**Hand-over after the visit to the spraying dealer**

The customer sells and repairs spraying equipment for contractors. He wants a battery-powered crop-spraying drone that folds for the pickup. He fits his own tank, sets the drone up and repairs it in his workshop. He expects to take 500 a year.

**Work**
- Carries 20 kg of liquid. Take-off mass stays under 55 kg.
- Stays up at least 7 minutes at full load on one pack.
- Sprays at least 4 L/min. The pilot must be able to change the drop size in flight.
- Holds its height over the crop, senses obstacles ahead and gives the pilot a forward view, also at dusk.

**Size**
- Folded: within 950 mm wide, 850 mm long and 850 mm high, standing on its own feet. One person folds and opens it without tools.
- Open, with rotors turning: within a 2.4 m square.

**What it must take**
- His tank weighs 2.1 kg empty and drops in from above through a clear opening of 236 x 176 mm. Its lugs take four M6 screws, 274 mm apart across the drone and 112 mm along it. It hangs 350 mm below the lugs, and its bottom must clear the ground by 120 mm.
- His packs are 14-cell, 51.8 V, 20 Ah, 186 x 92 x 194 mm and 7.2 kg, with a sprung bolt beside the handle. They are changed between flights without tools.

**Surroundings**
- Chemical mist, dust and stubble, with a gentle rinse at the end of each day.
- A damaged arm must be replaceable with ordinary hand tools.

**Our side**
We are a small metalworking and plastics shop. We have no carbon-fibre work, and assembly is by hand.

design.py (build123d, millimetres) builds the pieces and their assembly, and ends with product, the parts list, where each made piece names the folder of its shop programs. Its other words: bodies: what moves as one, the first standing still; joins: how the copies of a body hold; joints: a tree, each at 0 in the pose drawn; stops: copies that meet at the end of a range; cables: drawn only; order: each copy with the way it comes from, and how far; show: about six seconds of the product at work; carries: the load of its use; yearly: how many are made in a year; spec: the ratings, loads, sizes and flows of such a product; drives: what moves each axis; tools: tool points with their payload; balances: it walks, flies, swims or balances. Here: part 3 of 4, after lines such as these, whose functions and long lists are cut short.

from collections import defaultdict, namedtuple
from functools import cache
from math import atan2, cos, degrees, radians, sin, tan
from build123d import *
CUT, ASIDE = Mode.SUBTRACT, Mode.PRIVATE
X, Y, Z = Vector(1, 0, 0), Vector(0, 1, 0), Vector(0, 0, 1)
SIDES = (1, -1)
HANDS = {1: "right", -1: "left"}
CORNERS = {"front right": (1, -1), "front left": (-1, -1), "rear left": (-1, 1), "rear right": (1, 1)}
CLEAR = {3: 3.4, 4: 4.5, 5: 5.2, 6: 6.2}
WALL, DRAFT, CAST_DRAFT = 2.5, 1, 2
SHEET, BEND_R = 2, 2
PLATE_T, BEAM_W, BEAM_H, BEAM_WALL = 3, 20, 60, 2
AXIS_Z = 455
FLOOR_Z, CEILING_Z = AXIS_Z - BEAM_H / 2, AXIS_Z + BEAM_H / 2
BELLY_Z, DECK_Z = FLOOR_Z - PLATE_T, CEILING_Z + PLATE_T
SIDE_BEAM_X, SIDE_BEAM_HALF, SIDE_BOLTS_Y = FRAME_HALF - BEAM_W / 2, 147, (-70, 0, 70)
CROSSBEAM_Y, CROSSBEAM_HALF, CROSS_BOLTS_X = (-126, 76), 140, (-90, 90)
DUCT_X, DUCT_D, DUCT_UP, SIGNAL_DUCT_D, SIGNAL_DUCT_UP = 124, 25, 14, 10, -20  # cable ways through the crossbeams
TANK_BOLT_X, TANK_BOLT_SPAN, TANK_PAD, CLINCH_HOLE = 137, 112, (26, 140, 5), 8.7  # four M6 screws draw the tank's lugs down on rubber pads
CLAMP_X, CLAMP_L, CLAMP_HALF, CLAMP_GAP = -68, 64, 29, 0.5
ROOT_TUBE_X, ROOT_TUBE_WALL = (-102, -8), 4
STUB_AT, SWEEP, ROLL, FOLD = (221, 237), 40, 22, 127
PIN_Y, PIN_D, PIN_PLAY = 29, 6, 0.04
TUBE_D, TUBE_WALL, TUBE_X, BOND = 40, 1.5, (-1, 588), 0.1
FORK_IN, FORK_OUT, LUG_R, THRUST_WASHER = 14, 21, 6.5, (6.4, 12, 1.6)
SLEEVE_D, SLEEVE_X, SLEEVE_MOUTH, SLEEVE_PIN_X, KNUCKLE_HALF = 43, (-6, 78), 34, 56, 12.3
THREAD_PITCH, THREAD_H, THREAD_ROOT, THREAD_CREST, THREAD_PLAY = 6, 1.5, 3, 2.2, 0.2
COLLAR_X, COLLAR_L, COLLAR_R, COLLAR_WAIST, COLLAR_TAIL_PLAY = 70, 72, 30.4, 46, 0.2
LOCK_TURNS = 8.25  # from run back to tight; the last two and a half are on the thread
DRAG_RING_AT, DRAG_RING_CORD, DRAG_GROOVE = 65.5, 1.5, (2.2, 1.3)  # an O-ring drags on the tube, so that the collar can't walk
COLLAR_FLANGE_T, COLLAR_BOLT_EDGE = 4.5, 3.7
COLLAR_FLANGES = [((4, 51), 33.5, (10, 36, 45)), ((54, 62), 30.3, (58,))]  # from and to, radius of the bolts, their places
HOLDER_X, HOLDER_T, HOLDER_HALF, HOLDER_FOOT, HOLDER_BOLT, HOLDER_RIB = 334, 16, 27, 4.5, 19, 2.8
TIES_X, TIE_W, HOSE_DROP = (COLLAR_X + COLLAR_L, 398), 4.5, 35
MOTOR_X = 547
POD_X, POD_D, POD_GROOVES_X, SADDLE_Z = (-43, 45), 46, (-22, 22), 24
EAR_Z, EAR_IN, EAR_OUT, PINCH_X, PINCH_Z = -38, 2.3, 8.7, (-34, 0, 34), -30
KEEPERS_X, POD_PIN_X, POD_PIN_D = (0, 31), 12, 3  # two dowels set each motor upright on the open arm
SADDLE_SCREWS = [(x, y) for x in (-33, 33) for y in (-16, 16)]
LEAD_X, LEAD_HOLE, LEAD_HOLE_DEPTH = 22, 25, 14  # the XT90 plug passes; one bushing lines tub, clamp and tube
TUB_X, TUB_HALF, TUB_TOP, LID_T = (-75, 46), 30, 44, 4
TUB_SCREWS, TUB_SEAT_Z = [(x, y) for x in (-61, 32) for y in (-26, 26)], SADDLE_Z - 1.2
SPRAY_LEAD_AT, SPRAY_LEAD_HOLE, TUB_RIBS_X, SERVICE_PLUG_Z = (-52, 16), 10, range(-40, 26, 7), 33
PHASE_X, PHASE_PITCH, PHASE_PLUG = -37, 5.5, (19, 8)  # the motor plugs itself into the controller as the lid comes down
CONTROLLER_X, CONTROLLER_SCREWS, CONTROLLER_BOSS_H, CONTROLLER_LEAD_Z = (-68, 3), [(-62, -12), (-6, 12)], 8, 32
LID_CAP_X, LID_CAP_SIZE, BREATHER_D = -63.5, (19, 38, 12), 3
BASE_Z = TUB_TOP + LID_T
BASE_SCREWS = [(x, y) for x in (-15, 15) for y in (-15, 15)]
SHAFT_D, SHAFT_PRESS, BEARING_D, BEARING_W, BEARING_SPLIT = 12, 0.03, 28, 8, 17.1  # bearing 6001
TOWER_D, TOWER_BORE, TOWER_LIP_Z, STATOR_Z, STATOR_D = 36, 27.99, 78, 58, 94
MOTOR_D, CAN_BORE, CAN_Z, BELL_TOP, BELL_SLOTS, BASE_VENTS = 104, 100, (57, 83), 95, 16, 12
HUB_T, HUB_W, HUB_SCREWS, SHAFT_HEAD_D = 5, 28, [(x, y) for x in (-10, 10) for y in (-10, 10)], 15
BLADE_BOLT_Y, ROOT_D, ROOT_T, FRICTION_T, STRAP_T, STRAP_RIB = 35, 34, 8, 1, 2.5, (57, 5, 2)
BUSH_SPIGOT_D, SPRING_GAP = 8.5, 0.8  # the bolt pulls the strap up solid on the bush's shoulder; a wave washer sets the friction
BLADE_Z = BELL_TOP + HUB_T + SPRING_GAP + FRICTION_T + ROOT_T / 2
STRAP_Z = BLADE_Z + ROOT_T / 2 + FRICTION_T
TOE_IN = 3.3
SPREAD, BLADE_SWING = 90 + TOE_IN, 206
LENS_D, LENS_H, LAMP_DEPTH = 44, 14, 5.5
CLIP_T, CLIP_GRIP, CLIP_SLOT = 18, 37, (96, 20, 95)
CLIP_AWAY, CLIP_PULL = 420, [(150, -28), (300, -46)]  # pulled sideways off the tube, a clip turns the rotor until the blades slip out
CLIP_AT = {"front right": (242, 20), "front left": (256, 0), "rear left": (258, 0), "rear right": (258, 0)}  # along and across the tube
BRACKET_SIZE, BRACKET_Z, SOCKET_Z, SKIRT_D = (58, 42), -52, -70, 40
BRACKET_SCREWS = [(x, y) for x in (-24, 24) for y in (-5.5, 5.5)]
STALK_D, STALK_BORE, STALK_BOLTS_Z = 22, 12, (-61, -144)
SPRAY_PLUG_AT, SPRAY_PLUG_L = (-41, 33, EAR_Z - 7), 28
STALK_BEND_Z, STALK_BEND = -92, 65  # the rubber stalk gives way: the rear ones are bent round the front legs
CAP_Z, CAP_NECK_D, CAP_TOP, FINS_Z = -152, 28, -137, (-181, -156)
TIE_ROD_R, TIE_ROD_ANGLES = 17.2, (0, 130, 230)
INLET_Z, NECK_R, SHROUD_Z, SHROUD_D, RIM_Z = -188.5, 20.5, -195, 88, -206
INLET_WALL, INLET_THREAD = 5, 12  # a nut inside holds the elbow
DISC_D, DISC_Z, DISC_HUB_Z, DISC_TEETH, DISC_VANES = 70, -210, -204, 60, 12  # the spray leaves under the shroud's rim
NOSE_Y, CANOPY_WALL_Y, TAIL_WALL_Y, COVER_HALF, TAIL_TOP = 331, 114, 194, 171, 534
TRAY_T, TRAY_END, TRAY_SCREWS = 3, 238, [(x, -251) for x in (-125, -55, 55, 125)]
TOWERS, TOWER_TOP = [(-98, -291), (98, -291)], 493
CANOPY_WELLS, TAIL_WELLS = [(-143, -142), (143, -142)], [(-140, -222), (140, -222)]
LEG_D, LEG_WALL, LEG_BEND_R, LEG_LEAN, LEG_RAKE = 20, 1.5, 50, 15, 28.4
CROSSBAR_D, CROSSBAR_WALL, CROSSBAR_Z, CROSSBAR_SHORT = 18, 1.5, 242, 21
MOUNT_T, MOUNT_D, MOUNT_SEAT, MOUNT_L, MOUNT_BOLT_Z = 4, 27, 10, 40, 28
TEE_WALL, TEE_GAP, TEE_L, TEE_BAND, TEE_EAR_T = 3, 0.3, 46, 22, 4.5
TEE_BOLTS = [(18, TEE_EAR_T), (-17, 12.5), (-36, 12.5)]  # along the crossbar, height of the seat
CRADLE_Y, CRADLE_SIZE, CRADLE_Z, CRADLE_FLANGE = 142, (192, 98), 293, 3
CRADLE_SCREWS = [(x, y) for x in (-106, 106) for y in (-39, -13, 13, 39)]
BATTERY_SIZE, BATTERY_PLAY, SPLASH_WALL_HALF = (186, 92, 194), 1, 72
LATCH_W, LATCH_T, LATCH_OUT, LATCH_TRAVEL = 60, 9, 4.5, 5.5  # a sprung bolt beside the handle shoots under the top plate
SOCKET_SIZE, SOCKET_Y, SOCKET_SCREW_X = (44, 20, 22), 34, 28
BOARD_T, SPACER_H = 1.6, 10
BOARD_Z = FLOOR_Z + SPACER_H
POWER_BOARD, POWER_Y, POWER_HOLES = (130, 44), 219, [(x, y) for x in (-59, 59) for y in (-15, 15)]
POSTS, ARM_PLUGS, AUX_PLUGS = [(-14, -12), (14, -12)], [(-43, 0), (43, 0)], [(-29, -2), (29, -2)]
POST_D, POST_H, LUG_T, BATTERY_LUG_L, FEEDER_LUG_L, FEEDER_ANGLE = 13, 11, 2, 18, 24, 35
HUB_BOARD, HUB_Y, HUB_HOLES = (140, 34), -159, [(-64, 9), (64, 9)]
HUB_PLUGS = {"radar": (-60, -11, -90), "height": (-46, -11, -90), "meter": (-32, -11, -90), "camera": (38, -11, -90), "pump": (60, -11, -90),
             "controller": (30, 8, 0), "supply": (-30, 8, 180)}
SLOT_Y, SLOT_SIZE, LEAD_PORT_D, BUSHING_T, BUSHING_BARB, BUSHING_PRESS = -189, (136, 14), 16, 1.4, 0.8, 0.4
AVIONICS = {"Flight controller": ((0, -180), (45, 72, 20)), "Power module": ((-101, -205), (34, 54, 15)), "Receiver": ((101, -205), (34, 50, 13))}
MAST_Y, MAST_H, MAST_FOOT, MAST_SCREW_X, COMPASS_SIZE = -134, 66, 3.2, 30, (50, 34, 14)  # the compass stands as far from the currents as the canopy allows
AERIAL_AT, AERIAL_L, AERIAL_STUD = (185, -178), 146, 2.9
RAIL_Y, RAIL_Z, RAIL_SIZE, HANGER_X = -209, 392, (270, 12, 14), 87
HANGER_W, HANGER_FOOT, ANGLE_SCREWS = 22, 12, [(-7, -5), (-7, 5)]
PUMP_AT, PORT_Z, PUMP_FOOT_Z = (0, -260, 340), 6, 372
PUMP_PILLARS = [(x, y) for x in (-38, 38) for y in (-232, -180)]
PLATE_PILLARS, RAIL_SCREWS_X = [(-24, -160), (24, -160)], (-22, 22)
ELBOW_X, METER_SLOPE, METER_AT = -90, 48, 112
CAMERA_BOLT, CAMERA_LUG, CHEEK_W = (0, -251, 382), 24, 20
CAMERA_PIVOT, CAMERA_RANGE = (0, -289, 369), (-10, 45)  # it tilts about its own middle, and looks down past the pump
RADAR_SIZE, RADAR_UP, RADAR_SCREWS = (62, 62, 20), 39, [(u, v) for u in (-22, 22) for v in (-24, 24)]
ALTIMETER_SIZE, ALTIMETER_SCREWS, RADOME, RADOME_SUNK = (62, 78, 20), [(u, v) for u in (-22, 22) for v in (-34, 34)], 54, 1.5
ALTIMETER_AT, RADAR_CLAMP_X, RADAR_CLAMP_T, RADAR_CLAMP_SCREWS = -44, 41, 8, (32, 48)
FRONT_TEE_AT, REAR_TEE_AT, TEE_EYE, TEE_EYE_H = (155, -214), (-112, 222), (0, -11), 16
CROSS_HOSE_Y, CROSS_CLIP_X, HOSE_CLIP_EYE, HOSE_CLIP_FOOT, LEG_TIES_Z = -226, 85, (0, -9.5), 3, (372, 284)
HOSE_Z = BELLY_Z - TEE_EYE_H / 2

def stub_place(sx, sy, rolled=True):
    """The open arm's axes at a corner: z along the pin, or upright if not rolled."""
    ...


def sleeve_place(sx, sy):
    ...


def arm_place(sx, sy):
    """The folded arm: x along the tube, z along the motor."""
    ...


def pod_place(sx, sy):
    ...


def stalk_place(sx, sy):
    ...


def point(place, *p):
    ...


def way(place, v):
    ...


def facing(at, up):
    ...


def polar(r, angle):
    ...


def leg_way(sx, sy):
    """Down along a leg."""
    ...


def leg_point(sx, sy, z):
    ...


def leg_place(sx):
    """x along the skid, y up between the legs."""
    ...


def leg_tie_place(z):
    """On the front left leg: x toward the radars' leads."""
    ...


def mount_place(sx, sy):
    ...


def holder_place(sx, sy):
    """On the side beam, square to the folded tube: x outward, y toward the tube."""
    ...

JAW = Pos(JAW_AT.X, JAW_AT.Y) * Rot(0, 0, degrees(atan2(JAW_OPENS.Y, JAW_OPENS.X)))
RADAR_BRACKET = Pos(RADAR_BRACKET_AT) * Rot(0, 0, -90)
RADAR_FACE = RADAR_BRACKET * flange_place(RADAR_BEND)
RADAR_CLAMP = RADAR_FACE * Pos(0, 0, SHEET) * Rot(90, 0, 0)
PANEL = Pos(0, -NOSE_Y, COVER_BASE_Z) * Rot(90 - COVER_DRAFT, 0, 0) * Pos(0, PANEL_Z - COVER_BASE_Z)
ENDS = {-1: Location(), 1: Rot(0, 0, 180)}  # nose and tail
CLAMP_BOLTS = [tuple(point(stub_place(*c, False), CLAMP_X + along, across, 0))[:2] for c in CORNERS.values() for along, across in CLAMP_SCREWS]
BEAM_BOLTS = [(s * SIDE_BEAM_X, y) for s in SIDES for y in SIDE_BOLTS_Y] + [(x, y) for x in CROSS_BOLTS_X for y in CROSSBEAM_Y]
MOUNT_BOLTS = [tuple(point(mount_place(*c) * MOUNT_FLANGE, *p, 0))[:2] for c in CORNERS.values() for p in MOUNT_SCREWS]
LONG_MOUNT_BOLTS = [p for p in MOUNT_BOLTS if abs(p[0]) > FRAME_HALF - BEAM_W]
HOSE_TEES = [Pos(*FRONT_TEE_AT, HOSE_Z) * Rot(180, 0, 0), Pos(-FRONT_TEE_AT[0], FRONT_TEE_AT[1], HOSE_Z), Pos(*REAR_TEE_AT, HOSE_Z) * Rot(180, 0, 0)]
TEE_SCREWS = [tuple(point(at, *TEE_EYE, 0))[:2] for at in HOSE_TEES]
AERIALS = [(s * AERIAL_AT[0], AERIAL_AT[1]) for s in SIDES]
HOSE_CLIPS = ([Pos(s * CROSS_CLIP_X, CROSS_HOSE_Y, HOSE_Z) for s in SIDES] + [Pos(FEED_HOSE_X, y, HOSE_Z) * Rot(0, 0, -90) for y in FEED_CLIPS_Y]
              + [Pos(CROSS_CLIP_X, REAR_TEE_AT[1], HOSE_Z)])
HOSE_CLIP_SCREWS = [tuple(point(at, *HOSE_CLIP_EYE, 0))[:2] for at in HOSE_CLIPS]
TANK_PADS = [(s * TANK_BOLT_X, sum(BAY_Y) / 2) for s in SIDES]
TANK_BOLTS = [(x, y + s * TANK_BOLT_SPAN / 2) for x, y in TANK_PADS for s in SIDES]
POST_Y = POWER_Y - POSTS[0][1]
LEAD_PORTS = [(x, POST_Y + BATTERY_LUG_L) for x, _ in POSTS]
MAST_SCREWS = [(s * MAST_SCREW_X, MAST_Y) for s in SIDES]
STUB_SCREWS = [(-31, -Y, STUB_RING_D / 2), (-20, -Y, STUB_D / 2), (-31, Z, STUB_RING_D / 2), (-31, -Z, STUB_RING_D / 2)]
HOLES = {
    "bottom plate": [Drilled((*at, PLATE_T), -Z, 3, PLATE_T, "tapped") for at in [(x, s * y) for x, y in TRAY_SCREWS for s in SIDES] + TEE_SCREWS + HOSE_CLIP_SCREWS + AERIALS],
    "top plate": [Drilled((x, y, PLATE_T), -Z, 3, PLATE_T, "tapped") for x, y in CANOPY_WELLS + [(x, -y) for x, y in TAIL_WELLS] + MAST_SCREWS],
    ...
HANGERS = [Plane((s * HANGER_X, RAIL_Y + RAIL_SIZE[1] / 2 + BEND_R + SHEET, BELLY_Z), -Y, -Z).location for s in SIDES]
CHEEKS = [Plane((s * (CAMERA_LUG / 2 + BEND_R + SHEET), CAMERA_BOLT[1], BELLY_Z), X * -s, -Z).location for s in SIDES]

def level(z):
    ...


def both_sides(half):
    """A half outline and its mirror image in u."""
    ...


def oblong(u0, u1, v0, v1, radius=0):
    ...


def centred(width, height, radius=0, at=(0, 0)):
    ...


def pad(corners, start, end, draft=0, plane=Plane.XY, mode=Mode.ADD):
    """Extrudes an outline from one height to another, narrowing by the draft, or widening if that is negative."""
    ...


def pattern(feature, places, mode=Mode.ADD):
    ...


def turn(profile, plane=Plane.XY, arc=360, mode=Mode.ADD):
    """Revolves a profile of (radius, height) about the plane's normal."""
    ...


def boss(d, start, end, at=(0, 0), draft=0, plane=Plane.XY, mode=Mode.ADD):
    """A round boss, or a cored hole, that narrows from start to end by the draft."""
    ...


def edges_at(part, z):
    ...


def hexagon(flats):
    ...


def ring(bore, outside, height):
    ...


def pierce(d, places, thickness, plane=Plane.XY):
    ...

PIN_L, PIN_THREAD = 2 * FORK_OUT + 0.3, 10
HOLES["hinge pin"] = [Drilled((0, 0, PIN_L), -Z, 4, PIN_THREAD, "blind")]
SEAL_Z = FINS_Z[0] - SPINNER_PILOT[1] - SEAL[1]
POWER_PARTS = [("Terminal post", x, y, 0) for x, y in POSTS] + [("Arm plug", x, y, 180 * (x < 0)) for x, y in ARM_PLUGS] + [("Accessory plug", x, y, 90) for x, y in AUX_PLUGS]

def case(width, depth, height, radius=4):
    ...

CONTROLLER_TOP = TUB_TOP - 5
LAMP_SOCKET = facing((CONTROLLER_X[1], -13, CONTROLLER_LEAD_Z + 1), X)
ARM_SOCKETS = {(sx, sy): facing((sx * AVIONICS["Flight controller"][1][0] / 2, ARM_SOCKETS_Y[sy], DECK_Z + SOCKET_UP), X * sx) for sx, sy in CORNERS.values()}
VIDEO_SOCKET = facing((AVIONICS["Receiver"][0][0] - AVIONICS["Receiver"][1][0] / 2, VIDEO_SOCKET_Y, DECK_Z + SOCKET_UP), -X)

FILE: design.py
def make_hose_tie():
    with BuildPart() as tie:
        with BuildSketch(Plane.YZ):
            Circle(TUBE_D / 2 + 1.3)
            with Locations((0, -HOSE_DROP)):
                Circle(5.5)
                Rectangle(1.5, HOSE_DROP, align=(Align.CENTER, Align.MIN))
                Circle(4.3, mode=CUT)
            Circle(TUBE_D / 2, mode=CUT)
        extrude(amount=TIE_W)
    return tie.part


def make_leg_tie():
    with BuildPart() as tie:
        with BuildSketch():
            for band, mode in ((1.2, Mode.ADD), (0, CUT)):
                Circle(LEG_D / 2 + band, mode=mode)
                with Locations((LEG_D / 2 + 2, 0)):
                    Circle(4.3 + band, mode=mode)
        extrude(amount=TIE_W)
    return tie.part


def make_hose_clip():
    top = BELLY_Z - HOSE_Z
    with BuildPart() as clip:
        pad([(5.5, top), (HOSE_CLIP_EYE[1] - 4, top), (HOSE_CLIP_EYE[1] - 4, top - HOSE_CLIP_FOOT), (-5.5, top - HOSE_CLIP_FOOT), (-5.5, -5.5, 5), (5.5, -5.5, 5)], -4, 4, plane=Plane.YZ)
        pierce(8.2, [(0, 0)], 8, Plane.YZ.offset(-4))
        pierce(CLEAR[3], [HOSE_CLIP_EYE], top)
    return clip.part


def make_clinch_nut():
    with BuildPart() as nut:
        turn([(3, -0.9), (CLINCH_HOLE / 2, -0.9), (CLINCH_HOLE / 2, 0), (5.5, 0), (5.5, 4), (3, 4)])
    return nut.part


def make_ear_clamp():
    with BuildPart() as clamp:
        turn(oblong(5.9, 6.5, 0, 6))
        pad(oblong(6, 9, -2, 2, 0.8), 0, 6)
    return clamp.part


COLLET_H, COLLET_IN = 4, 4


def push_socket(hose, length, plane):
    """One leg of a push-in fitting, from the plane's origin."""
    turn([(0, 0), (hose / 2 + 2, 0), (hose / 2 + 2, length - 13), (hose / 2 + 3.5, length - 11), (hose / 2 + 3.5, length), (0, length)], plane)


def push_bore(hose, length, plane):
    turn([(0, -1), (hose / 2 - 1.5, -1), (hose / 2 - 1.5, length - 10), (hose / 2, length - 10), (hose / 2, length - COLLET_IN), (hose / 2 + 1.2, length - COLLET_IN),
          (hose / 2 + 1.2, length), (0, length)], plane, mode=CUT)


def fitting(legs, eye=None):
    """A push-in fitting with legs (hose, length, direction)."""
    with BuildPart() as body:
        size = max(hose for hose, _, _ in legs) + 5
        if any(out.Y for _, _, out in legs):
            Box(size, size, size)
            fillet(body.edges(), 2)
        for hose, length, out in legs:
            push_socket(hose, length, Plane((0, 0, 0), Z, out))
        if eye:
            pad(oblong(-4, 4, eye[1] - 4, 0, 3), -TEE_EYE_H / 2, TEE_EYE_H / 2)
            pierce(CLEAR[3], [eye], TEE_EYE_H, level(-TEE_EYE_H / 2))
        for hose, length, out in legs:
            push_bore(hose, length, Plane((0, 0, 0), Z, out))
    return body.part


def release_collar(hose):
    r = hose / 2
    with BuildPart() as collar:
        turn([(r + 0.1, -COLLET_IN), (r + 1.2, -COLLET_IN), (r + 1.2, 1), (r + 3.8, 1), (r + 3.8, COLLET_H, 1), (r + 0.1, COLLET_H)])
    return collar.part


ELBOW_LEGS, PUMP_REDUCER_LEGS = [(12, 22, X), (12, 26, Y)], [(12, 17, -X), (8, 17, X)]
TEE_LEGS, REDUCER_LEGS = [(8, 20, X), (8, 20, -X), (8, 20, Y)], [(8, 15, -X), (6, 15, X)]
UNION_X, UNION_L = 30, 48


def make_pump_case():
    foot = PUMP_FOOT_Z - PUMP_AT[2]
    back = Plane((0, 0, 0), X, Y)
    with BuildPart() as pump:
        pad(centred(2 * UNION_X, 56, 9), -11, 20, plane=back)
        pad(centred(38, 30, 6, (0, 6)), -28, -11, plane=back)  # pressure switch
        boss(7, -30, -28, (0, 6), plane=back)
        for at in ((-24, 21), (24, 21), (-24, -1), (24, -1)):
            boss(6, -13, -11, at, plane=back)
        turn([(0, 20), (26, 20), (26, 42), (27.5, 42), (27.5, 118, 4), (0, 118)], back)
        pad(oblong(-15, 15, 22, 86), 20, foot)
        pad(oblong(-45, 45, 21, 87, 6), foot - 3, foot)
        pierce(CLEAR[4], [(x, y - PUMP_AT[1]) for x, y in PUMP_PILLARS], 3, level(foot - 3))
        turn([(0, 24), (4.03, 24), (4.03, 50), (15.3, 50), (15.3, 100), (4.03, 100), (4.03, 118), (0, 118)], back, mode=CUT)
        boss(9, -UNION_X, UNION_X, (0, PORT_Z), plane=Plane.YZ, mode=CUT)
        for s in SIDES:
            boss(16, s * (UNION_X - 11), s * UNION_X, (0, PORT_Z), plane=Plane.YZ, mode=CUT)
    return pump.part


def make_pump_rotor():
    with BuildPart() as rotor:
        turn([(0, 24.1), (4, 24.1), (4, 50.1), (15, 50.1), (15, 99.9), (4, 99.9), (4, 117), (0, 117)], Plane((0, 0, 0), X, Y))
    return rotor.part


def make_pump_union():
    with BuildPart() as union:
        turn([(0, -9), (8, -9), (8, 0), (9, 0), (9, 12), (6, 12), (6, UNION_L), (0, UNION_L)])
        pad(hexagon(19), 11, 25)
        pierce(9, [(0, 0)], UNION_L + 9, level(-9))
    return union.part


METER_HALF, NIPPLE_NECK, NIPPLE_L = 24, 20, 36
SUCTION_X = (16, METER_AT - METER_HALF - NIPPLE_NECK)


def make_flow_meter():
    with BuildPart() as meter:
        boss(23, -METER_HALF, METER_HALF)
        boss(38, -13, 15, (4, 0), plane=Plane.XZ)
        for angle in range(45, 360, 90):
            boss(8, 5, 14, (4 + polar(20, angle)[0], polar(20, angle)[1]), plane=Plane.XZ)
        boss(6, -METER_HALF, METER_HALF, mode=CUT)
        for s in SIDES:
            boss(16, s * (METER_HALF - 11), s * METER_HALF, mode=CUT)
    return meter.part


def make_hose_nipple():
    """Three barbs, 1 mm over the hose's bore."""
    barbs = [corner for z in range(NIPPLE_L - 12, NIPPLE_L, 4) for corner in ((4, z), (4.5, z))]
    with BuildPart() as nipple:
        turn([(0, -9), (8, -9), (8, 0), (6.5, 0), (6.5, NIPPLE_NECK), (4, NIPPLE_NECK), *barbs, (3.8, NIPPLE_L), (0, NIPPLE_L)])
        pad(hexagon(21), 0, 14)
        boss(6, -9, NIPPLE_L, mode=CUT)
    return nipple.part


CAMERA_FACE, CAMERA_BACK, CAMERA_H, LAMP_X, CAMERA_ARM_HALF = 8, 15, 35, 32, 5
CAMERA_ARM = Vector(CAMERA_BOLT) - Vector(CAMERA_PIVOT)


def arm_edge(side, tilt=0):
    """An edge of the mount's arm as (y, z), seen from the tilted camera."""
    return [tuple(Vector(along, side * CAMERA_ARM_HALF).rotate(Axis.Z, CAMERA_ARM.get_angle(Y) - tilt))[:2] for along in (0, CAMERA_ARM.length)[::side]]


def make_camera_mount():
    half = CAMERA_LUG / 2
    with BuildPart() as mount:
        pad(arm_edge(1) + arm_edge(-1), -half, half, plane=Plane.YZ)
        boss(2 * CAMERA_ARM_HALF, -half, half, plane=Plane.YZ)
        boss(5, -half - 5, half + 5, plane=Plane.YZ)
        pad(centred(16, 14, 3, (CAMERA_ARM.Y, CAMERA_ARM.Z)), -half, half, plane=Plane.YZ)
        pierce(4.2, [(CAMERA_ARM.Y, CAMERA_ARM.Z)], CAMERA_LUG, Plane.YZ.offset(-half))
    return mount.part


def make_camera():
    half, foot = CAMERA_LUG / 2 + 0.05, -CAMERA_H / 2
    with BuildPart() as camera:
        with BuildSketch(Plane.XZ.offset(-CAMERA_BACK)):
            SlotOverall(98, CAMERA_H)
        extrude(amount=CAMERA_BACK + CAMERA_FACE)
        chamfer(camera.edges().group_by(Axis.Y)[0], 2)
        pad(both_sides([(27, 16), (22, 21)]), 1 - CAMERA_BACK, CAMERA_FACE - 3, plane=Plane.XZ)
        pad([(CAMERA_BACK - 10, foot - 1), (CAMERA_BACK + 1, foot - 1), (CAMERA_BACK + 1, foot + 10)], -50, 50, plane=Plane.YZ, mode=CUT)  # clears the pump
        pad([(0, 0), *arm_edge(1, CAMERA_RANGE[0]), *arm_edge(-1, CAMERA_RANGE[1])], -half, half, plane=Plane.YZ, mode=CUT)
        boss(2 * CAMERA_ARM_HALF + 0.4, -half, half, plane=Plane.YZ, mode=CUT)
        boss(5.04, -half - 5, half + 5, plane=Plane.YZ, mode=CUT)
        turn([(0, 0), (11, 0), (10, 12), (7, 12), (6, 10), (0, 11)], Plane((0, -CAMERA_FACE, 0), X, -Y))
        pierce(20, [(s * LAMP_X, 0) for s in SIDES], 3, Plane.XZ.offset(CAMERA_FACE - 3))
    return camera.part


def make_radar():
    with BuildPart() as radar:
        add(case(*RADAR_SIZE, 6))
        pad(centred(RADOME, RADOME, 3), RADAR_SIZE[2] - RADOME_SUNK, RADAR_SIZE[2], mode=CUT)
        pierce(3, RADAR_SCREWS, 8)
        boss(9, -RADAR_SIZE[1] / 2, -RADAR_SIZE[1] / 2 - 8, (-18, 8), plane=Plane.XZ)
    return radar.part


def make_height_radar():
    """It is screwed on by its antenna's face."""
    height = ALTIMETER_SIZE[2]
    with BuildPart() as radar:
        add(case(*ALTIMETER_SIZE, 4))
        pad(centred(RADOME, RADOME, 3), height - RADOME_SUNK, height, mode=CUT)
        pierce(3, ALTIMETER_SCREWS, 8, level(height - 8))
    return radar.part


def make_aerial():
    with BuildPart() as aerial:
        turn([(0, AERIAL_STUD), (1.5, AERIAL_STUD), (1.5, 0), (5, 0), (5, -28), (4.2, -32), (2.8, -AERIAL_L, 2), (0, -AERIAL_L)])
    return aerial.part


LATCH_Z, LATCH_PEG_Y, HANDLE_WELL = CEILING_Z - 0.2 - CRADLE_Z - WALL, (-44, -42), (110, 70)


def make_battery():
    width, depth, height = BATTERY_SIZE
    with BuildPart() as battery:
        add(case(width, depth, height, 8))
        chamfer(edges_at(battery, 0), 2)
        pad(centred(2 * SOCKET_SCREW_X + 12, 40, 0, (0, SOCKET_Y + 9.5)), 0, SOCKET_SIZE[2], mode=CUT)
        pad(centred(*HANDLE_WELL, 8), height - 26, height, mode=CUT)
        pad(centred(HANDLE_WELL[0] + 2, 16), height - 8, height)  # handle
        pad(oblong(-LATCH_W / 2 - 0.1, LATCH_W / 2 + 0.1, -depth / 2, -HANDLE_WELL[1] / 2), LATCH_Z - LATCH_T - 0.1, LATCH_Z + 0.1, mode=CUT)
        pad(oblong(-10.2, 10.2, LATCH_PEG_Y[0], LATCH_PEG_Y[1] + LATCH_TRAVEL), LATCH_Z - LATCH_T - 3.2, LATCH_Z, mode=CUT)
    return battery.part


def make_battery_latch():
    """Its ramp rides over the top plate's edge; a finger of the hand on the handle draws it back."""
    face, under = -BATTERY_SIZE[1] / 2, LATCH_Z - LATCH_T
    with BuildPart() as latch:
        pad([(face - LATCH_OUT, LATCH_Z), (face - LATCH_OUT, LATCH_Z - 1.5), (face, under), (-15, under), (-15, LATCH_Z)], -LATCH_W / 2, LATCH_W / 2, plane=Plane.YZ)
        pad(oblong(-10, 10, *LATCH_PEG_Y), under - 3, under)
        pad(oblong(8 - LATCH_W / 2, LATCH_W / 2 - 8, -HANDLE_WELL[1] / 2, -19, 4), under, LATCH_Z, mode=CUT)
    return latch.part


def make_battery_socket():
    with BuildPart() as socket:
        add(case(*SOCKET_SIZE, 2))
        pad(centred(2 * SOCKET_SCREW_X + 10, 12, 3), 0, 7)
        pierce(3, [(s * SOCKET_SCREW_X, 0) for s in SIDES], 7)
    return socket.part


def make_terminal_post():
    return ring(6, POST_D, POST_H)


def lug_palm(length):
    boss(12, 0, LUG_T)
    pad(oblong(0, length, -4.5, 4.5), 0, LUG_T)
    pierce(6.4, [(0, 0)], LUG_T)


def make_battery_lug():
    with BuildPart() as lug:
        lug_palm(BATTERY_LUG_L)
        boss(12, LUG_T - 18, LUG_T, (BATTERY_LUG_L, 0))
    return lug.part


def make_feeder_lug():
    with BuildPart() as lug:
        lug_palm(12)
        boss(9.5, 10, FEEDER_LUG_L, (0, 2 * LUG_T), plane=Plane.YZ)
    return lug.part


def make_terminal_boot():
    with BuildPart() as boot:
        turn([(POST_D / 2 - 0.2, -POST_H), (POST_D / 2 + 2, -POST_H), (POST_D / 2 + 2, 10, 3), (0, 10), (0, 8), (POST_D / 2 - 0.2, 8)])
        pattern(pad(oblong(0, POST_D, -4.6, 4.6), -POST_H, 2 * LUG_T + 0.1, mode=ASIDE), [Rot(0, 0, angle) for angle in (0, 90 + FEEDER_ANGLE)], CUT)
    return boot.part


def plug(width, height, length):
    """A keyed plug in its lying socket; the lead leaves toward +x."""
    with BuildPart() as pair:
        pad([(-width / 2, 0), (width / 2, 0), (width / 2, height), (height / 3 - width / 2, height), (-width / 2, height / 1.5)], -3, length / 2, plane=Plane.YZ)
        pad(oblong(1 - width / 2, width / 2 - 1, 0.5, height - 0.5, 1), length / 2, length, plane=Plane.YZ)
    return pair.part


ARM_PLUG, SIGNAL_PLUG, AUX_PLUG = (21, 11, 26), (11, 6, 7), (10, 5.2, 14)


# ---------------------------------------------------------------- where each copy stands, and the order of assembly

PLACES, BODIES, JOINS, JOINTS, STOPS, DRIVES = defaultdict(list), defaultdict(list), [], [], [], []
FLIP = Rot(180, 0, 0)


class Bench:
    """A group of copies that is built up in order, in coordinates of its own."""

    def __init__(self, name, place=Location(), body="frame"):
        self.name, self.place, self.body, self.steps = name, place, body, []

    def step(self, names, come=Z, travel=60, **how):
        self.steps.append({"put": names, **(how or {"from": list(way(self.place, come)), "travel": travel})})

    def stand(self, piece, place=Location(), body=None):
        PLACES[piece].append(self.place * place)
        name = f"{piece}-{len(PLACES[piece])}"
        BODIES[body or self.body].append(name)
        return name

    def put(self, piece, place=Location(), come=Z, travel=60, body=None, joins=(), **how):
        name = self.stand(piece, place, body)
        JOINS.extend([name, other, kind] for other, kind in joins)
        self.step([name], come, travel, **how)
        return name

    def fasten(self, piece, places, travel=30, body=None):
        """Parallel screws or nuts, each from the side of its head."""
        names = [self.stand(piece, place, body) for place in places]
        self.step(names, way(places[0], Z), travel)
        return names

    def bolt(self, d, length, places, grip, room=1):
        self.fasten(f"Screw M{d}x{length}", places, length + 10)
        self.fasten(f"Nut M{d}", [place * Pos(0, 0, -grip) * FLIP for place in places], length - grip + room)

    def take(self, other, come=Z, travel=60, **how):
        self.steps.append({"group": other.name, "steps": other.steps})
        self.step(["@" + other.name], come, travel, **how)


def on_level(places, z, up=1):
    return [Pos(x, y, z) * (Location() if up > 0 else FLIP) for x, y in places]


def nearest(piece, place):
    distances = [(other.position - place.position).length for other in PLACES[piece]]
    return f"{piece}-{distances.index(min(distances)) + 1}"


def joint(name, kind, on, moves, place, axis=Z, after=(), **more):
    """The blade clips stay on unless a joint needs them off."""
    after = {**{f"{corner} clip": 0 for corner in CORNERS if name != f"{corner} clip"}, **dict(after)}
    JOINTS.append({"name": name, "type": kind, "on": on, "moves": moves, "at": list(place.position), "axis": list(way(place, axis)), "after": after, **more})


def collared(bench, piece, place, legs, **how):
    body = bench.put(piece, place, **how)
    for hose, length, out in legs:
        bench.put(f"Release collar {hose}", place * facing(out * length, out), way(place, out), 8, joins=[(body, "press")])
    return body

def stub_group(corner):
    bench = Bench(f"{corner} stub", stub_place(*CORNERS[corner]))
    root = bench.put("Root tube")
    for x, out in zip(ROOT_TUBE_X, (-X, X)):
        bench.put("Tube bushing", facing(X * x, out), out, 15, joins=[(root, "press")])
    stub = bench.put("Stub", come=X, travel=40, joins=[(root, "glue")])
    for x, out, r in STUB_SCREWS:
        bench.fasten("Button screw M4x10", [facing(X * x + out * r, out)])
    return bench, stub


def beam_group(sx, liners):
    bench = Bench(f"{HANDS[sx]} side")
    bench.put(f"{HANDS[sx].title()} beam", Pos(sx * SIDE_BEAM_X, 0, AXIS_Z))
    for sy in SIDES:
        at = holder_place(sx, sy)
        holder = bench.put("Arm holder", at, X * sx)
        nuts = [bench.stand("Nut M4", at * facing((HOLDER_FOOT, s * HOLDER_BOLT, 0), X)) for s in SIDES]
        bench.step(nuts, way(at, Z), 20)
        bench.fasten("Screw M4x12", [at * facing((-BEAM_WALL, s * HOLDER_BOLT, 0), -X) for s in SIDES], 35)
        liners[sx, sy] = bench.put("Holder liner", at * JAW, way(at, Z), 20, joins=[(holder, "glue")])
    return bench


def board_group(name, piece, place, parts):
    bench = Bench(name, place)
    board = bench.put(piece)
    for part, x, y, angle in parts:
        bench.put(part, Pos(x, y, BOARD_T) * Rot(0, 0, angle), travel=20, joins=[(board, "solder")])
    return bench


POWER_PLACES = {sy: ENDS[sy] * Pos(0, -POWER_Y, BOARD_Z) for sy in SIDES}
HUB_PLACE = Pos(0, HUB_Y, BOARD_Z)
BOARDS = [("hub board", "Hub board", HUB_PLACE, [("Signal plug", *p) for p in HUB_PLUGS.values()], HUB_HOLES),
          ("front power board", "Power board", POWER_PLACES[-1], POWER_PARTS, POWER_HOLES), ("rear power board", "Power board", POWER_PLACES[1], POWER_PARTS, POWER_HOLES)]


def post_place(x, sy):
    """On top of a power board's post."""
    return Pos(x, sy * POST_Y, BOARD_Z + BOARD_T + POST_H)


def feeder_place(x, sy):
    """The feeder's lug, which at the rear lies on the battery's."""
    return post_place(x, sy) * Pos(0, 0, LUG_T * (sy > 0)) * Rot(0, 0, -sy * FEEDER_ANGLE)


def build_boards(frame):
    for name, piece, at, parts, holes in BOARDS:
        frame.take(board_group(name, piece, at, parts), Z, 70)
        frame.fasten("Screw M3x6", [at * Pos(*p, BOARD_T) for p in holes], 70)
    posts = [(x, sy) for x, _ in POSTS for sy in SIDES]
    frame.fasten("Battery lug", [post_place(x, 1) * Rot(0, 0, 90) for x, _ in POSTS])
    frame.fasten("Feeder lug", [feeder_place(*post) for post in posts])
    frame.fasten("Button screw M6x12", [feeder_place(*post) * Pos(0, 0, LUG_T) for post in posts])
    for x, sy in posts:
        frame.put("Terminal boot", post_place(x, sy) * Rot(0, 0, -sy * FEEDER_ANGLE), travel=30, joins=[(nearest("Terminal post", post_place(x, sy)), "press")])


def build_frame(frame):
    """Plates, stubs, beams, cradle and boards. Gives the top plate, and each corner's stub and holder liner."""
    stubs, liners = {}, {}
    floor = frame.put("Bottom plate", Pos(0, 0, BELLY_Z))
    for piece, x, y in [("Slot bushing", 0, SLOT_Y)] + [("Lead bushing", *at) for at in LEAD_PORTS]:
        frame.put(piece, Pos(x, y, FLOOR_Z), joins=[(floor, "press")])
    for end in ENDS.values():
        frame.put("Tray", end)
        frame.fasten("Screw M3x6", [end * at for at in on_level(TRAY_SCREWS, FLOOR_Z + TRAY_T)])
    for piece, places in (("Rail hanger", HANGERS), ("Camera cheek", CHEEKS)):
        for at in places:
            frame.put(piece, at, -Z)
        frame.bolt(3, 10, [at * Pos(*p, -PLATE_T) * FLIP for at in places for p in ANGLE_SCREWS], SHEET + PLATE_T)
    for name, at in zip(("right", "left", "rear"), HOSE_TEES):
        tee = Bench(f"{name} hose tee")
        collared(tee, "Hose tee", at, TEE_LEGS)
        frame.take(tee, -Z, 40)
    frame.fasten("Screw M3x20", on_level(TEE_SCREWS, BELLY_Z - TEE_EYE_H, -1))
    frame.step([frame.stand("Hose clip", at) for at in HOSE_CLIPS], -Z, 30)
    frame.fasten("Screw M3x6", on_level(HOSE_CLIP_SCREWS, BELLY_Z - HOSE_CLIP_FOOT, -1))
    frame.fasten("Pillar M4x30", on_level(PLATE_PILLARS, BELLY_Z, -1))
    frame.fasten("Button screw M4x8", on_level(PLATE_PILLARS, FLOOR_Z))
    for _, _, at, _, holes in BOARDS:
        frame.fasten("Pillar M3x10", [at * Pos(*p, -SPACER_H) for p in holes])
        frame.fasten("Screw M3x8", [at * Pos(*p, -SPACER_H - PLATE_T) * FLIP for p in holes], 12)
    cradle = Bench("cradle", Pos(0, CRADLE_Y))
    cradle.put("Battery cradle")
    cradle.put("Battery socket", Pos(0, SOCKET_Y, CRADLE_Z + WALL), travel=150)
    cradle.fasten("Screw M3x8", on_level([(s * SOCKET_SCREW_X, SOCKET_Y) for s in SIDES], CRADLE_Z, -1))
    frame.take(cradle, Z, 150)
    frame.bolt(4, 12, on_level([(x, CRADLE_Y + y) for x, y in CRADLE_SCREWS], FLOOR_Z + CRADLE_FLANGE), CRADLE_FLANGE + PLATE_T)
    for sx in SIDES:
        frame.take(leg_group(sx), -Z, 60)
    frame.bolt(4, 12, on_level([p for p in MOUNT_BOLTS if p not in LONG_MOUNT_BOLTS], FLOOR_Z), PLATE_T + MOUNT_T)
    for corner, c in CORNERS.items():
        upright = stub_place(*c, False)
        lower = frame.put("Tube clamp", upright * Plane((CLAMP_X, 0, 0), Y, -X).location)
        frame.put("Dowel 4x12", upright * Pos(CLAMP_X, 0, -BEAM_H / 2), travel=40, joins=[(lower, "glue")])
        group, stubs[corner] = stub_group(corner)
        frame.take(group, Z, 70)
        frame.put("Tube clamp", upright * Plane((CLAMP_X, 0, 0), Y, X).location)
    for sx in SIDES:
        frame.take(beam_group(sx, liners), X * sx, 160)
    for name, y in zip(("front", "rear"), CROSSBEAM_Y):
        bench = Bench(f"{name} crossbeam", Pos(0, y, AXIS_Z))
        beam = bench.put("Crossbeam")
        for piece, x, z in [("Duct bushing", DUCT_X, DUCT_UP)] + [("Signal bushing", s * DUCT_X, SIGNAL_DUCT_UP) for s in SIDES]:
            bench.put(piece, facing((x, BEAM_W / 2, z), Y), Y, joins=[(beam, "press")])
        frame.take(bench, Z, 70)
    build_boards(frame)
    top = Bench("deck")
    deck = top.put("Top plate", Pos(0, 0, CEILING_Z))
    for at in on_level(TANK_BOLTS, CEILING_Z, -1):
        top.put("Clinch nut", at, -Z, 10, joins=[(deck, "press")])
    for at in on_level(TANK_PADS, DECK_Z):
        top.put("Tank pad", at, joins=[(deck, "glue")])
    frame.take(top, Z, 160)
    over_legs = sorted(CLAMP_BOLTS, key=lambda p: abs(p[1]))[:4]
    frame.bolt(4, 75, on_level([p for p in CLAMP_BOLTS + BEAM_BOLTS if p not in over_legs], DECK_Z), DECK_Z - BELLY_Z, 15)
    frame.fasten("Screw M4x75", on_level(over_legs, DECK_Z), 85)
    for at in on_level(over_legs, BELLY_Z, -1):
        frame.put("Nut M4", at, path=[[0, 0, -10], [at.position.X / 3, 0, 0]])
    frame.bolt(4, 75, on_level(LONG_MOUNT_BOLTS, DECK_Z), DECK_Z - BELLY_Z + MOUNT_T)
    return deck, stubs, liners


def leg_group(sx):
    bench = Bench(f"{HANDS[sx]} leg")
    leg = bench.put("Leg", leg_place(sx))
    for turned in (0, 180):
        bench.put("Foot sleeve", leg_place(sx) * Rot(0, turned, 0), joins=[(leg, "press")], along=leg)
    for sy in SIDES:
        at = mount_place(sx, sy)
        bench.put("Leg mount", at, -leg_way(sx, sy), 40)
        seat = MOUNT_D / 2 + 0.25
        bench.bolt(4, 35, [at * facing((0, sx * sy * seat, MOUNT_BOLT_Z), Y * sx * sy)], 2 * seat)
    return bench


def build_crossbar(frame, sy):
    middle = Pos(0, leg_point(1, sy, CROSSBAR_Z).Y, CROSSBAR_Z)
    tees = [Plane(leg_point(sx, sy, CROSSBAR_Z), X * sx, (X * sx).cross(leg_way(sx, sy))).location for sx in SIDES]
    outward = way(tees[0], Z) * sy
    bench = Bench(f"{'rear' if sy > 0 else 'front'} crossbar")
    bar = bench.put("Crossbar", Plane(middle.position, X, outward).location)
    if sy < 0:
        for s in SIDES:
            at = RADAR_CLAMP * Pos(0, 0, s * RADAR_CLAMP_X - RADAR_CLAMP_T / 2)
            bench.put("Radar clamp", at, way(at, Z) * s, 150, joins=[(bar, "clamp")])
            bench.bolt(3, 20, [at * facing(HOLES["radar clamp"][-1].at, X)], 14)
    frame.take(bench, outward, 80)
    for sx, at in zip(SIDES, tees):
        for piece, half in (("Tee half A", at), ("Tee half B", at * FLIP)):
            frame.put(piece, half, way(half, Z), 20)
        for x, seat in TEE_BOLTS:
            frame.bolt(3, 30 if seat > TEE_EAR_T else 16, [at * facing((x, 0, sx * sy * seat), Z * sx * sy)], 2 * seat)


RADAR_PLACE = RADAR_FACE * Pos(RADAR_UP, 0) * FLIP
HEIGHT_RADAR_PLACE = RADAR_BRACKET * Pos(ALTIMETER_AT, 0, SHEET + ALTIMETER_SIZE[2]) * FLIP
PORTS = Pos(PUMP_AT) * Pos(0, 0, PORT_Z)
ELBOW_PLACE = PORTS * Pos(ELBOW_X, 0) * Rot(-METER_SLOPE, 0, 0)
METER_PLACE = ELBOW_PLACE * Plane((0, METER_AT, 0), -X, Y).location
REDUCER_PLACE = PORTS * Pos(UNION_X + UNION_L + 7, 0)


def build_nose(frame):
    """Pump, camera, radars and aerials."""
    pump = Bench("pump")
    plate_z = RAIL_Z - SHEET
    pump.put("Pump plate", Pos(0, 0, plate_z))
    pump.put("Pump rail", Pos(0, RAIL_Y, RAIL_Z))
    pump.fasten("Screw M4x12", on_level([(x, RAIL_Y) for x in RAIL_SCREWS_X], plate_z, -1))
    pump.fasten("Pillar M4x18", on_level(PUMP_PILLARS, plate_z, -1))
    pump.fasten("Button screw M4x8", on_level(PUMP_PILLARS, RAIL_Z))
    frame.take(pump, -Z, 40)
    frame.bolt(4, 20, [facing((s * HANGER_X, RAIL_Y - RAIL_SIZE[1] / 2, RAIL_Z + RAIL_SIZE[2] / 2), -Y) for s in SIDES], RAIL_SIZE[1] + SHEET)
    frame.fasten("Button screw M4x8", on_level(PLATE_PILLARS, plate_z, -1))
    unit = [frame.stand("Pump case", Pos(PUMP_AT)), frame.stand("Pump rotor", Pos(PUMP_AT), "pump rotor")]
    frame.step(unit, -Z, 40)
    frame.fasten("Button screw M4x8", on_level(PUMP_PILLARS, PUMP_FOOT_Z - 3, -1))
    joint("pump", "hinge", "frame", "pump rotor", Pos(PUMP_AT) * Pos(0, 70), Y)
    DRIVES.append({"joint": "pump", "by": unit, "rated": 0.15, "peak": 0.3, "speed": 3500 * 6})
    for s, piece, at, legs in ((1, "Pump reducer", REDUCER_PLACE, PUMP_REDUCER_LEGS), (-1, "Suction elbow", ELBOW_PLACE, ELBOW_LEGS)):
        union, = frame.fasten("Pump union", [PORTS * facing(X * s * UNION_X, X * s)], 15)
        bench = Bench(piece.lower())
        body = collared(bench, piece, at, legs, joins=[(union, "press")])
        frame.take(bench, X * s, 20)
    meter = Bench("flow meter", METER_PLACE)
    meter.put("Flow meter")
    _, outlet = (meter.put("Hose nipple", facing(Z * s * METER_HALF, Z * s), Z * s, 15) for s in SIDES)
    hose = meter.put("Suction hose", Pos(0, 0, SUCTION_X[0] - METER_AT), -Z, 20, joins=[(outlet, "press"), (body, "press")])
    meter.put("Ear clamp", Pos(0, 0, SUCTION_X[1] - METER_AT - 8), -Z, 60, joins=[(hose, "crimp")])
    frame.take(meter, way(ELBOW_PLACE, Y), 20)

    camera = Bench("camera", Pos(CAMERA_PIVOT), "camera")
    camera.step([camera.stand("Camera mount", body="frame"), camera.stand("Camera")])
    camera.fasten("Camera lamp", [facing((s * LAMP_X, 3 - CAMERA_FACE, 0), -Y) for s in SIDES])
    frame.take(camera, -Y, 60)
    frame.bolt(4, 35, [Pos(CAMERA_BOLT) * facing(X * (CAMERA_LUG / 2 + SHEET), X)], CAMERA_LUG + 2 * SHEET)
    joint("camera tilt", "hinge", "frame", "camera", Pos(CAMERA_PIVOT), X, range=list(CAMERA_RANGE), holds_by=["Camera mount-1", "Camera-1"])
    STOPS.extend({"joint": "camera tilt", "at": at, "between": ["Camera-1", "Camera mount-1"]} for at in CAMERA_RANGE)

    radars = Bench("radars")
    radars.put("Radar bracket", RADAR_BRACKET)
    shelf = RADAR_BRACKET * Pos(ALTIMETER_AT, 0, SHEET)
    for piece, radome, at, seat, screws in (("Radar", "Radome", RADAR_PLACE, RADAR_PLACE, RADAR_SCREWS),
                                            ("Height radar", "Height radome", HEIGHT_RADAR_PLACE, shelf, ALTIMETER_SCREWS)):
        radars.step([radars.stand(piece, at), radars.stand(radome, at * Pos(0, 0, RADAR_SIZE[2] - RADOME_SUNK))], way(seat, Z), 30)
        radars.fasten("Screw M3x8", [seat * Pos(*p, -SHEET) * FLIP for p in screws], 12)
    frame.take(radars, -Y, 120)
    frame.fasten("Screw M3x8", [RADAR_FACE * Pos(u, s * RADAR_CLAMP_X) * FLIP for u in RADAR_CLAMP_SCREWS for s in SIDES])
    for at in on_level(AERIALS, BELLY_Z):
        frame.put("Aerial", at, -Z, 8)
    for z in LEG_TIES_Z:
        frame.put("Leg tie", leg_tie_place(z), joins=[(nearest("Leg", leg_place(-1)), "tie")], in_place="tied")


def hub_place(corner):
    """The rotor is turned so that its folded blades lie in the clip."""
    along, across = CLIP_AT[corner]
    return pod_place(*CORNERS[corner]) * Rot(0, 0, -degrees(atan2(across, MOTOR_X - along - CLIP_T / 2)))


def unfolded(corner):
    """A rear arm opens only after the front one on its side."""
    return {f"{name} fold": -FOLD for name in (corner.replace("rear", "front"), corner)}


def motor_group(corner, pod):
    arm, rotor = f"{corner} arm", f"{corner} rotor"
    bell = Bench(f"{corner} bell", hub_place(corner), rotor)
    cap = bell.put("Motor bell")
    shaft = bell.put("Motor shaft", joins=[(cap, "press")])
    can = bell.put("Rotor can", come=-Z, joins=[(cap, "glue")])
    motor = Bench(f"{corner} motor", pod, arm)
    base = motor.put("Motor base")

    def bearing(z):
        rings = [motor.stand("Bearing outer ring", Pos(0, 0, z)), motor.stand("Bearing inner ring", Pos(0, 0, z), rotor)]
        motor.step(rings, -Z, 40)
        # the inner rings are a push fit on the j5 journal, between the wave washer and the circlip
        JOINS.extend([[rings[0], base, "press"], [rings[1], shaft, "press"]])

    bearing(TOWER_LIP_Z - BEARING_W)
    stator = motor.put("Stator", joins=[(base, "glue")])
    motor.put("Preload washer", Pos(0, 0, TOWER_LIP_Z), body=rotor)
    motor.take(bell, Z, 60)  # a hollow anvil reaches up the empty tower and backs the upper inner ring
    motor.put("Bearing spacer", Pos(0, 0, BASE_Z + BEARING_W), -Z, 40)
    bearing(BASE_Z)  # the punch bears on both rings, with the base held by its four threads and the shaft's head backed
    motor.put("Circlip", Pos(0, 0, BASE_Z - 1.05), -Z, 10, rotor)
    lid = motor.put("Pod lid", Pos(0, 0, TUB_TOP), -Z, 20)
    motor.fasten("Screw M4x12", on_level(BASE_SCREWS, TUB_TOP, -1))
    motor.put("Phase plug", Pos(PHASE_X, 0), -Z, 20, joins=[(lid, "glue")])
    motor.put("Lid cap", Pos(LID_CAP_X, 0, BASE_Z), joins=[(lid, "glue")])
    DRIVES.append({"joint": rotor, "by": [stator, can], "rated": 4, "peak": 7.6, "speed": 5200 * 6})  # 0.095 N m/A at 42 and 80 A; the speed is without load
    return motor


def atomizer_group(corner):
    atomizer, disc, place = f"{corner} atomizer", f"{corner} disc", stalk_place(*CORNERS[corner])
    bench = Bench(atomizer, place, atomizer)
    shroud = bench.put("Atomizer shroud")
    bench.put("Nut M5", Plane((INLET_WALL - NECK_R, 0, INLET_Z), Y, X).location, -Z, 30)
    bench.put("Inlet elbow", Pos(-NECK_R, 0, INLET_Z), -X, 30)
    bench.put("Shaft seal", Pos(0, 0, SEAL_Z), joins=[(shroud, "press")])
    unit = [bench.stand("Spinner case"), bench.stand("Spinner rotor", body=disc)]
    bench.step(unit, Z, 40)
    bench.put("Atomizer housing")
    bench.put("Atomizer cap")
    bench.fasten("Tapping screw 2.9x38", on_level([polar(TIE_ROD_R, a) for a in TIE_ROD_ANGLES], CAP_Z), 45)
    bench.put("Spray disc", come=-Z, travel=20, body=disc)
    bench.fasten("Nut M3", on_level([(0, 0)], DISC_Z, -1), body=disc)
    stalk = bench.put("Stalk")
    bench.bolt(3, 35, [facing((0, CAP_NECK_D / 2 - 0.05, STALK_BOLTS_Z[1]), Y)], CAP_NECK_D - 0.1)
    # the rubber bends any way along its length, and a rear stalk springs upright once it is off the leg
    joint(f"{corner} stalk", "hinge", f"{corner} arm", atomizer, place * Pos(0, 0, STALK_BEND_Z), -Y, range=[0, STALK_BEND], flexes=stalk)
    joint(disc, "hinge", atomizer, disc, place * Pos(0, 0, FINS_Z[0]))
    DRIVES.append({"joint": disc, "by": unit, "rated": 0.05, "peak": 0.1, "speed": 12000 * 6})
    return bench


def build_bracket(bench, corner):
    """It is screwed on before the atomizer, while a straight driver reaches its screws."""
    head = Bench(f"{corner} bracket", bench.place, bench.body)
    bracket = head.put("Stalk bracket")
    driver = head.put("Disc driver", Pos(0, 0, BRACKET_Z + WALL), joins=[(bracket, "glue")])
    bench.take(head, -Z, 30)
    bench.fasten("Screw M3x20", on_level(BRACKET_SCREWS, BRACKET_Z, -1))
    bench.put("Spray plug", Pos(SPRAY_PLUG_AT), Y, 30)
    bench.put("Lead plug", Pos(0, 0, BRACKET_Z + WALL) * FLIP, -Z, 30, joins=[(driver, "press")])


def reducer_place(sx, sy):
    """It hangs in its hoses."""
    return pod_place(sx, sy) * (Pos(-78, 0, -62) * Rot(0, 42, 0) if sy < 0 else Pos(-44, -15 * sx, -68) * Rot(0, 0, -31 * sx) * Rot(0, 50, 0))


def arm_group(corner):
    c, arm, collar = CORNERS[corner], f"{corner} arm", f"{corner} collar"
    pod = pod_place(*c)
    bench, root, rolled = Bench(arm, pod, arm), pod.inverse() * arm_place(*c), pod.inverse() * sleeve_place(*c)
    boom = bench.put("Arm tube", root)
    drag = bench.put("Drag ring", rolled * facing(X * (COLLAR_X + DRAG_RING_AT), X), -X, 150, collar)
    sleeve = bench.put("Root sleeve", rolled, -X, 90, joins=[(boom, "glue")])
    for s in SIDES:
        at = rolled * facing((SLEEVE_PIN_X, s * (SLEEVE_D / 2 - 5.1), 0), Y * s)
        bench.put("Dowel 4x5", at, way(at, Z), 10, joins=[(sleeve, "glue")])
    halves = [rolled * Pos(COLLAR_X, 0) * Rot(s * 90, 0, 0) for s in SIDES]
    half = [bench.put(f"Collar half {letter}", at, way(at, -Y), 40, collar) for letter, at in zip("AB", halves)][0]
    for piece, at in zip(("Screw M3x16", "Nut M3"), halves):
        bench.fasten(piece, [at * facing((x, -COLLAR_FLANGE_T, s * r), -Y) for _, r, bolts in COLLAR_FLANGES for x in bolts for s in SIDES], body=collar)
    ties = [bench.put("Hose tie", root * Pos(x, 0), joins=[(boom, "clamp")], in_place="tied") for x in TIES_X]
    clamp = bench.put("Pod clamp", come=X, travel=100, joins=[(boom, "clamp")])
    for s in SIDES:
        bench.put("Dowel 3x6", facing((POD_PIN_X, s * (POD_D / 2 - 6.5), 0), Y * s), Y * s, 15, joins=[(clamp, "press")])
    bench.bolt(4, 25, [facing((x, EAR_OUT + 0.3, PINCH_Z), Y) for x in PINCH_X], 2 * EAR_OUT + 0.6)
    lamp = Bench(f"{corner} lamp", pod * Plane.YZ.offset(POD_X[1]).location, arm)
    lens = lamp.put("Lamp lens")
    lamp.put("Arm lamp", Pos(0, 0, LAMP_DEPTH), -Z, 20, joins=[(lens, "glue")])
    JOINS.append([lens, clamp, "glue"])
    bench.take(lamp, X, 20)
    tub = bench.put("Controller housing")
    bench.fasten("Screw M3x8", on_level(SADDLE_SCREWS, SADDLE_Z + WALL))
    for piece, at in (("Pod bushing", (LEAD_X, 0)), ("Spray bushing", SPRAY_LEAD_AT)):
        bench.put(piece, Pos(*at, SADDLE_Z + WALL), joins=[(tub, "press")])
    bench.fasten("Button screw M3x6", [facing((TUB_X[0] + 0.2, 0, SERVICE_PLUG_Z), -X)], 10)
    controller = bench.put("Speed controller")
    bench.fasten("Screw M3x10", on_level(CONTROLLER_SCREWS, CONTROLLER_TOP))
    bench.put("Lead plug", LAMP_SOCKET, joins=[(controller, "press")], path=[list(way(pod, X * 5)), list(way(pod, Z * 30))])
    bench.take(motor_group(corner, pod), Z, 30)
    bench.fasten("Screw M3x25", on_level(TUB_SCREWS, TUB_SEAT_Z, -1))
    for s in SIDES:
        bench.fasten("Button screw M3x6", [facing((x, s * POD_D / 2, 0), Y * s) for x in KEEPERS_X])
    build_bracket(bench, corner)
    # the collar screws on to the open arm's stub; off that thread it may also be pushed straight along the tube
    joint(f"{corner} lock", "screw", arm, collar, arm_place(*c) * Pos(COLLAR_X + DRAG_RING_AT, 0), X, pitch=THREAD_PITCH, range=[-360 * LOCK_TURNS, 0],
          holds_by=[drag, boom], after=unfolded(corner))
    STOPS.extend({"joint": f"{corner} lock", "at": at, "between": [half, other]} for at, other in ((-360 * LOCK_TURNS, sleeve), (0, ties[0])))
    return bench, sleeve, boom


def build_arm(frame, corner, stub, liner):
    (sx, sy), arm, rotor, fold = CORNERS[corner], f"{corner} arm", f"{corner} rotor", f"{corner} fold"
    pin = stub_place(sx, sy) * Pos(0, PIN_Y)
    joint(fold, "hinge", "frame", arm, pin, range=[-FOLD, 0])
    hinge = JOINTS[-1]
    bench, sleeve, boom = arm_group(corner)
    hinge["holds_by"] = [liner, boom]
    if sy > 0:
        hinge["after"] |= {f"front {HANDS[sx]} fold": -FOLD, f"{corner} stalk": STALK_BEND}
    STOPS.extend([{"joint": fold, "at": -FOLD, "between": [sleeve, stub]}, {"joint": fold, "at": 0, "between": [boom, liner]}])
    frame.take(bench, way(sleeve_place(sx, sy), -Y), 120)
    for s in SIDES:
        frame.put("Thrust washer", pin * facing(Z * s * (KNUCKLE_HALF + 0.05), Z * s), path=[list(way(pin, (-14, 13, 0))), list(way(pin, Z * s * 30))])
    top = pin if way(pin, Z).Z > 0 else pin * FLIP
    frame.put("Hinge pin", top * Pos(0, 0, -FORK_OUT), way(top, -Z), 50)
    frame.fasten("Button screw M4x8", [top * Pos(0, 0, PIN_L - FORK_OUT)], 12)
    pod = bench.place
    reducer = Bench(f"{corner} reducer", body=arm)
    collared(reducer, "Hose reducer", reducer_place(sx, sy), REDUCER_LEGS)
    aside = way(pod, (0.9, -0.4 * sx, -0.25)).normalized()
    frame.take(reducer, aside, 110)
    frame.take(atomizer_group(corner), path=[list(way(stalk_place(sx, sy), Z * (SOCKET_Z - BRACKET_Z - 4))), list(aside * 110)])
    for piece, s, travel in (("Screw M3x45", 1, 55), ("Nut M3", -1, 7)):
        out = Y * s * sx * sy
        frame.fasten(piece, [pod * facing(out * (SKIRT_D / 2 - 0.05) + Z * STALK_BOLTS_Z[0], out)], travel, arm)

    hub, freed = hub_place(corner), {**unfolded(corner), f"{corner} clip": CLIP_AWAY}
    joint(rotor, "hinge", arm, rotor, pod * Pos(0, 0, STATOR_Z), after={**freed, **spread(corner)})
    propeller = Bench(f"{corner} propeller", hub, rotor)
    plate = propeller.put("Propeller hub", Pos(0, 0, BELL_TOP))
    for s, letter in zip((-sx * sy, sx * sy), "AB"):
        bolt, blade = Pos(0, s * BLADE_BOLT_Y), f"{corner} blade {letter}"
        propeller.put("Blade bush", bolt * Pos(0, 0, BELL_TOP), -Z, 30, joins=[(plate, "press")])
        propeller.put("Blade spring", bolt * Pos(0, 0, BELL_TOP + HUB_T))
        washer = propeller.put("Friction washer", bolt * Pos(0, 0, BELL_TOP + HUB_T + SPRING_GAP))
        copy = propeller.put("Blade CCW" if sx * sy > 0 else "Blade CW", bolt * Pos(0, 0, BLADE_Z) * Rot(0, 0, 180 + s * TOE_IN), body=blade)
        propeller.put("Friction washer", bolt * Pos(0, 0, STRAP_Z - FRICTION_T))
        joint(blade, "hinge", rotor, blade, hub * bolt * Pos(0, 0, BLADE_Z), Z * -s, range=[0, BLADE_SWING], holds_by=[washer, copy], after=freed)
    propeller.put("Hub strap", Pos(0, 0, STRAP_Z))
    propeller.fasten("Button screw M6x16", on_level([(0, s * BLADE_BOLT_Y) for s in SIDES], STRAP_Z + STRAP_T))
    frame.take(propeller, way(hub, Z), 30)
    frame.fasten("Screw M4x12", [hub * at for at in on_level(HUB_SCREWS, BELL_TOP + HUB_T)], body=rotor)
    clip = pod * Pos(-MOTOR_X, 0) * Plane((*CLIP_AT[corner], 0), Y, X).location
    frame.put("Blade clip", clip, body=f"{corner} clip", path=[list(way(clip, Z * (TIES_X[0] + TIE_W - CLIP_AT[corner][0]))), list(way(clip, X * 90))])
    joint(f"{corner} clip", "slide", arm, f"{corner} clip", clip, X, range=[0, CLIP_AWAY], loose=True, after={**unfolded(corner), rotor: CLIP_PULL[-1][1]})


def spread(corner):
    return {f"{corner} blade {letter}": SPREAD for letter in "AB"}


def build_covers(frame, deck):
    for piece, (at, _) in AVIONICS.items():  # on double-sided foam tape, which damps them and peels off
        frame.put(piece, Pos(*at, DECK_Z), joins=[(deck, "glue")])
    for unit, at in [("Flight controller-1", at) for at in ARM_SOCKETS.values()] + [("Receiver-1", VIDEO_SOCKET)]:
        frame.put("Lead plug", at, way(at, Z), 15, joins=[(unit, "press")])
    frame.put("Positioning unit", Pos(0, MAST_Y, DECK_Z))
    frame.fasten("Screw M3x6", on_level(MAST_SCREWS, DECK_Z + MAST_FOOT))
    for y in (-CANOPY_WALL_Y - 3, TAIL_WALL_Y + 3):
        frame.put("Cover gasket", Pos(0, y, DECK_Z), joins=[(deck, "glue")])
    nose = Bench("canopy")
    canopy = nose.put("Canopy")
    nose.put("Nose panel", PANEL, way(PANEL, Z), 20, joins=[(canopy, "glue")])
    frame.take(nose, Z, 120)
    frame.put("Tail cover", ENDS[1], travel=100)
    for end, wells in ((ENDS[-1], CANOPY_WELLS), (ENDS[1], TAIL_WELLS)):
        frame.fasten("Screw M3x6", [end * at for at in on_level(wells, DECK_Z + WALL)], 60)
        frame.fasten("Tapping screw 2.9x9.5", [end * at for at in on_level(TOWERS, TOWER_TOP - WALL, -1)], 80)


def build_battery(frame, deck):
    seat = Pos(0, CRADLE_Y, CRADLE_Z + WALL)
    pack, latch = frame.stand("Battery", seat, "battery"), frame.stand("Battery latch", seat, "battery latch")
    frame.step([pack, latch], path=[[0, 0, 260]], aside={latch: [0, LATCH_TRAVEL, 0]})
    joint("battery", "slide", "frame", "battery", seat, range=[0, BATTERY_SIZE[2]], comes_out=True, holds_by=[latch, deck], after={"battery latch": LATCH_TRAVEL})
    joint("battery latch", "slide", "battery", "battery latch", seat * Pos(0, LATCH_PEG_Y[1], LATCH_Z - LATCH_T / 2), Y, range=[0, LATCH_TRAVEL])
    STOPS.append({"joint": "battery", "at": 0, "between": [pack, "Battery cradle-1"]})
    STOPS.extend({"joint": "battery latch", "at": at, "between": [latch, pack]} for at in (0, LATCH_TRAVEL))


def build():
    frame = Bench("frame")
    deck, stubs, liners = build_frame(frame)
    for sy in SIDES:
        build_crossbar(frame, sy)
    build_nose(frame)
    build_covers(frame, deck)
    for corner, c in CORNERS.items():
        build_arm(frame, corner, stubs[corner], liners[c])
    build_battery(frame, deck)
    return frame.steps


ORDER = build()

# ---------------------------------------------------------------- leads and hoses

CABLES = []
LEAD, RED_LEAD, HOSE = "black rubber", "#b02018 plastic", "#d9d5c8 plastic"
BATTERY_LEAD_D, FEEDER_D, ARM_LEAD_D, PHASE_LEAD_D = 11, 9, 6, 5  # single silicone cores of 25, 16, 8 and 6 mm2


def on(body, place, *points):
    return [(body, point(place, *p)) for p in points]


def fixed(*points):
    return on("frame", Location(), *points)


def run(corners):
    """Points and directions along straight lines through the corners, each corner rounded as far as its neighbours allow."""
    legs = [b[1] - a[1] for a, b in zip(corners, corners[1:])]
    ways = [leg.normalized() for leg in legs]
    turns = [0, *(tan(radians(a.get_angle(b) / 2)) + 0.001 for a, b in zip(ways, ways[1:])), 0]
    through = [(*corners[0], ways[0])]
    for k, (body, at) in enumerate(corners[1:-1], 1):
        back = turns[k] * min(120, *(legs[j].length / (turns[j] + turns[j + 1]) for j in (k - 1, k)))
        through += [(body, at - ways[k - 1] * back, ways[k - 1]), (body, at + ways[k] * back, ways[k])]
    through.append((*corners[-1], ways[-1]))
    return [[body, list(at), list(ahead)] for k, (body, at, ahead) in enumerate(through) if k == 0 or (at - through[k - 1][1]).length > 0.5]


def cable(d, finish, *runs):
    CABLES.append({"d": d, "finish": finish, "through": [station for corners in runs for station in run(corners)]})


def from_hub(name, out):
    x, y, angle = HUB_PLUGS[name]
    return on("frame", HUB_PLACE * Pos(x, y, BOARD_T + SIGNAL_PLUG[1] / 2) * Rot(0, 0, angle), (SIGNAL_PLUG[2], 0, 0), (SIGNAL_PLUG[2] + out, 0, 0))
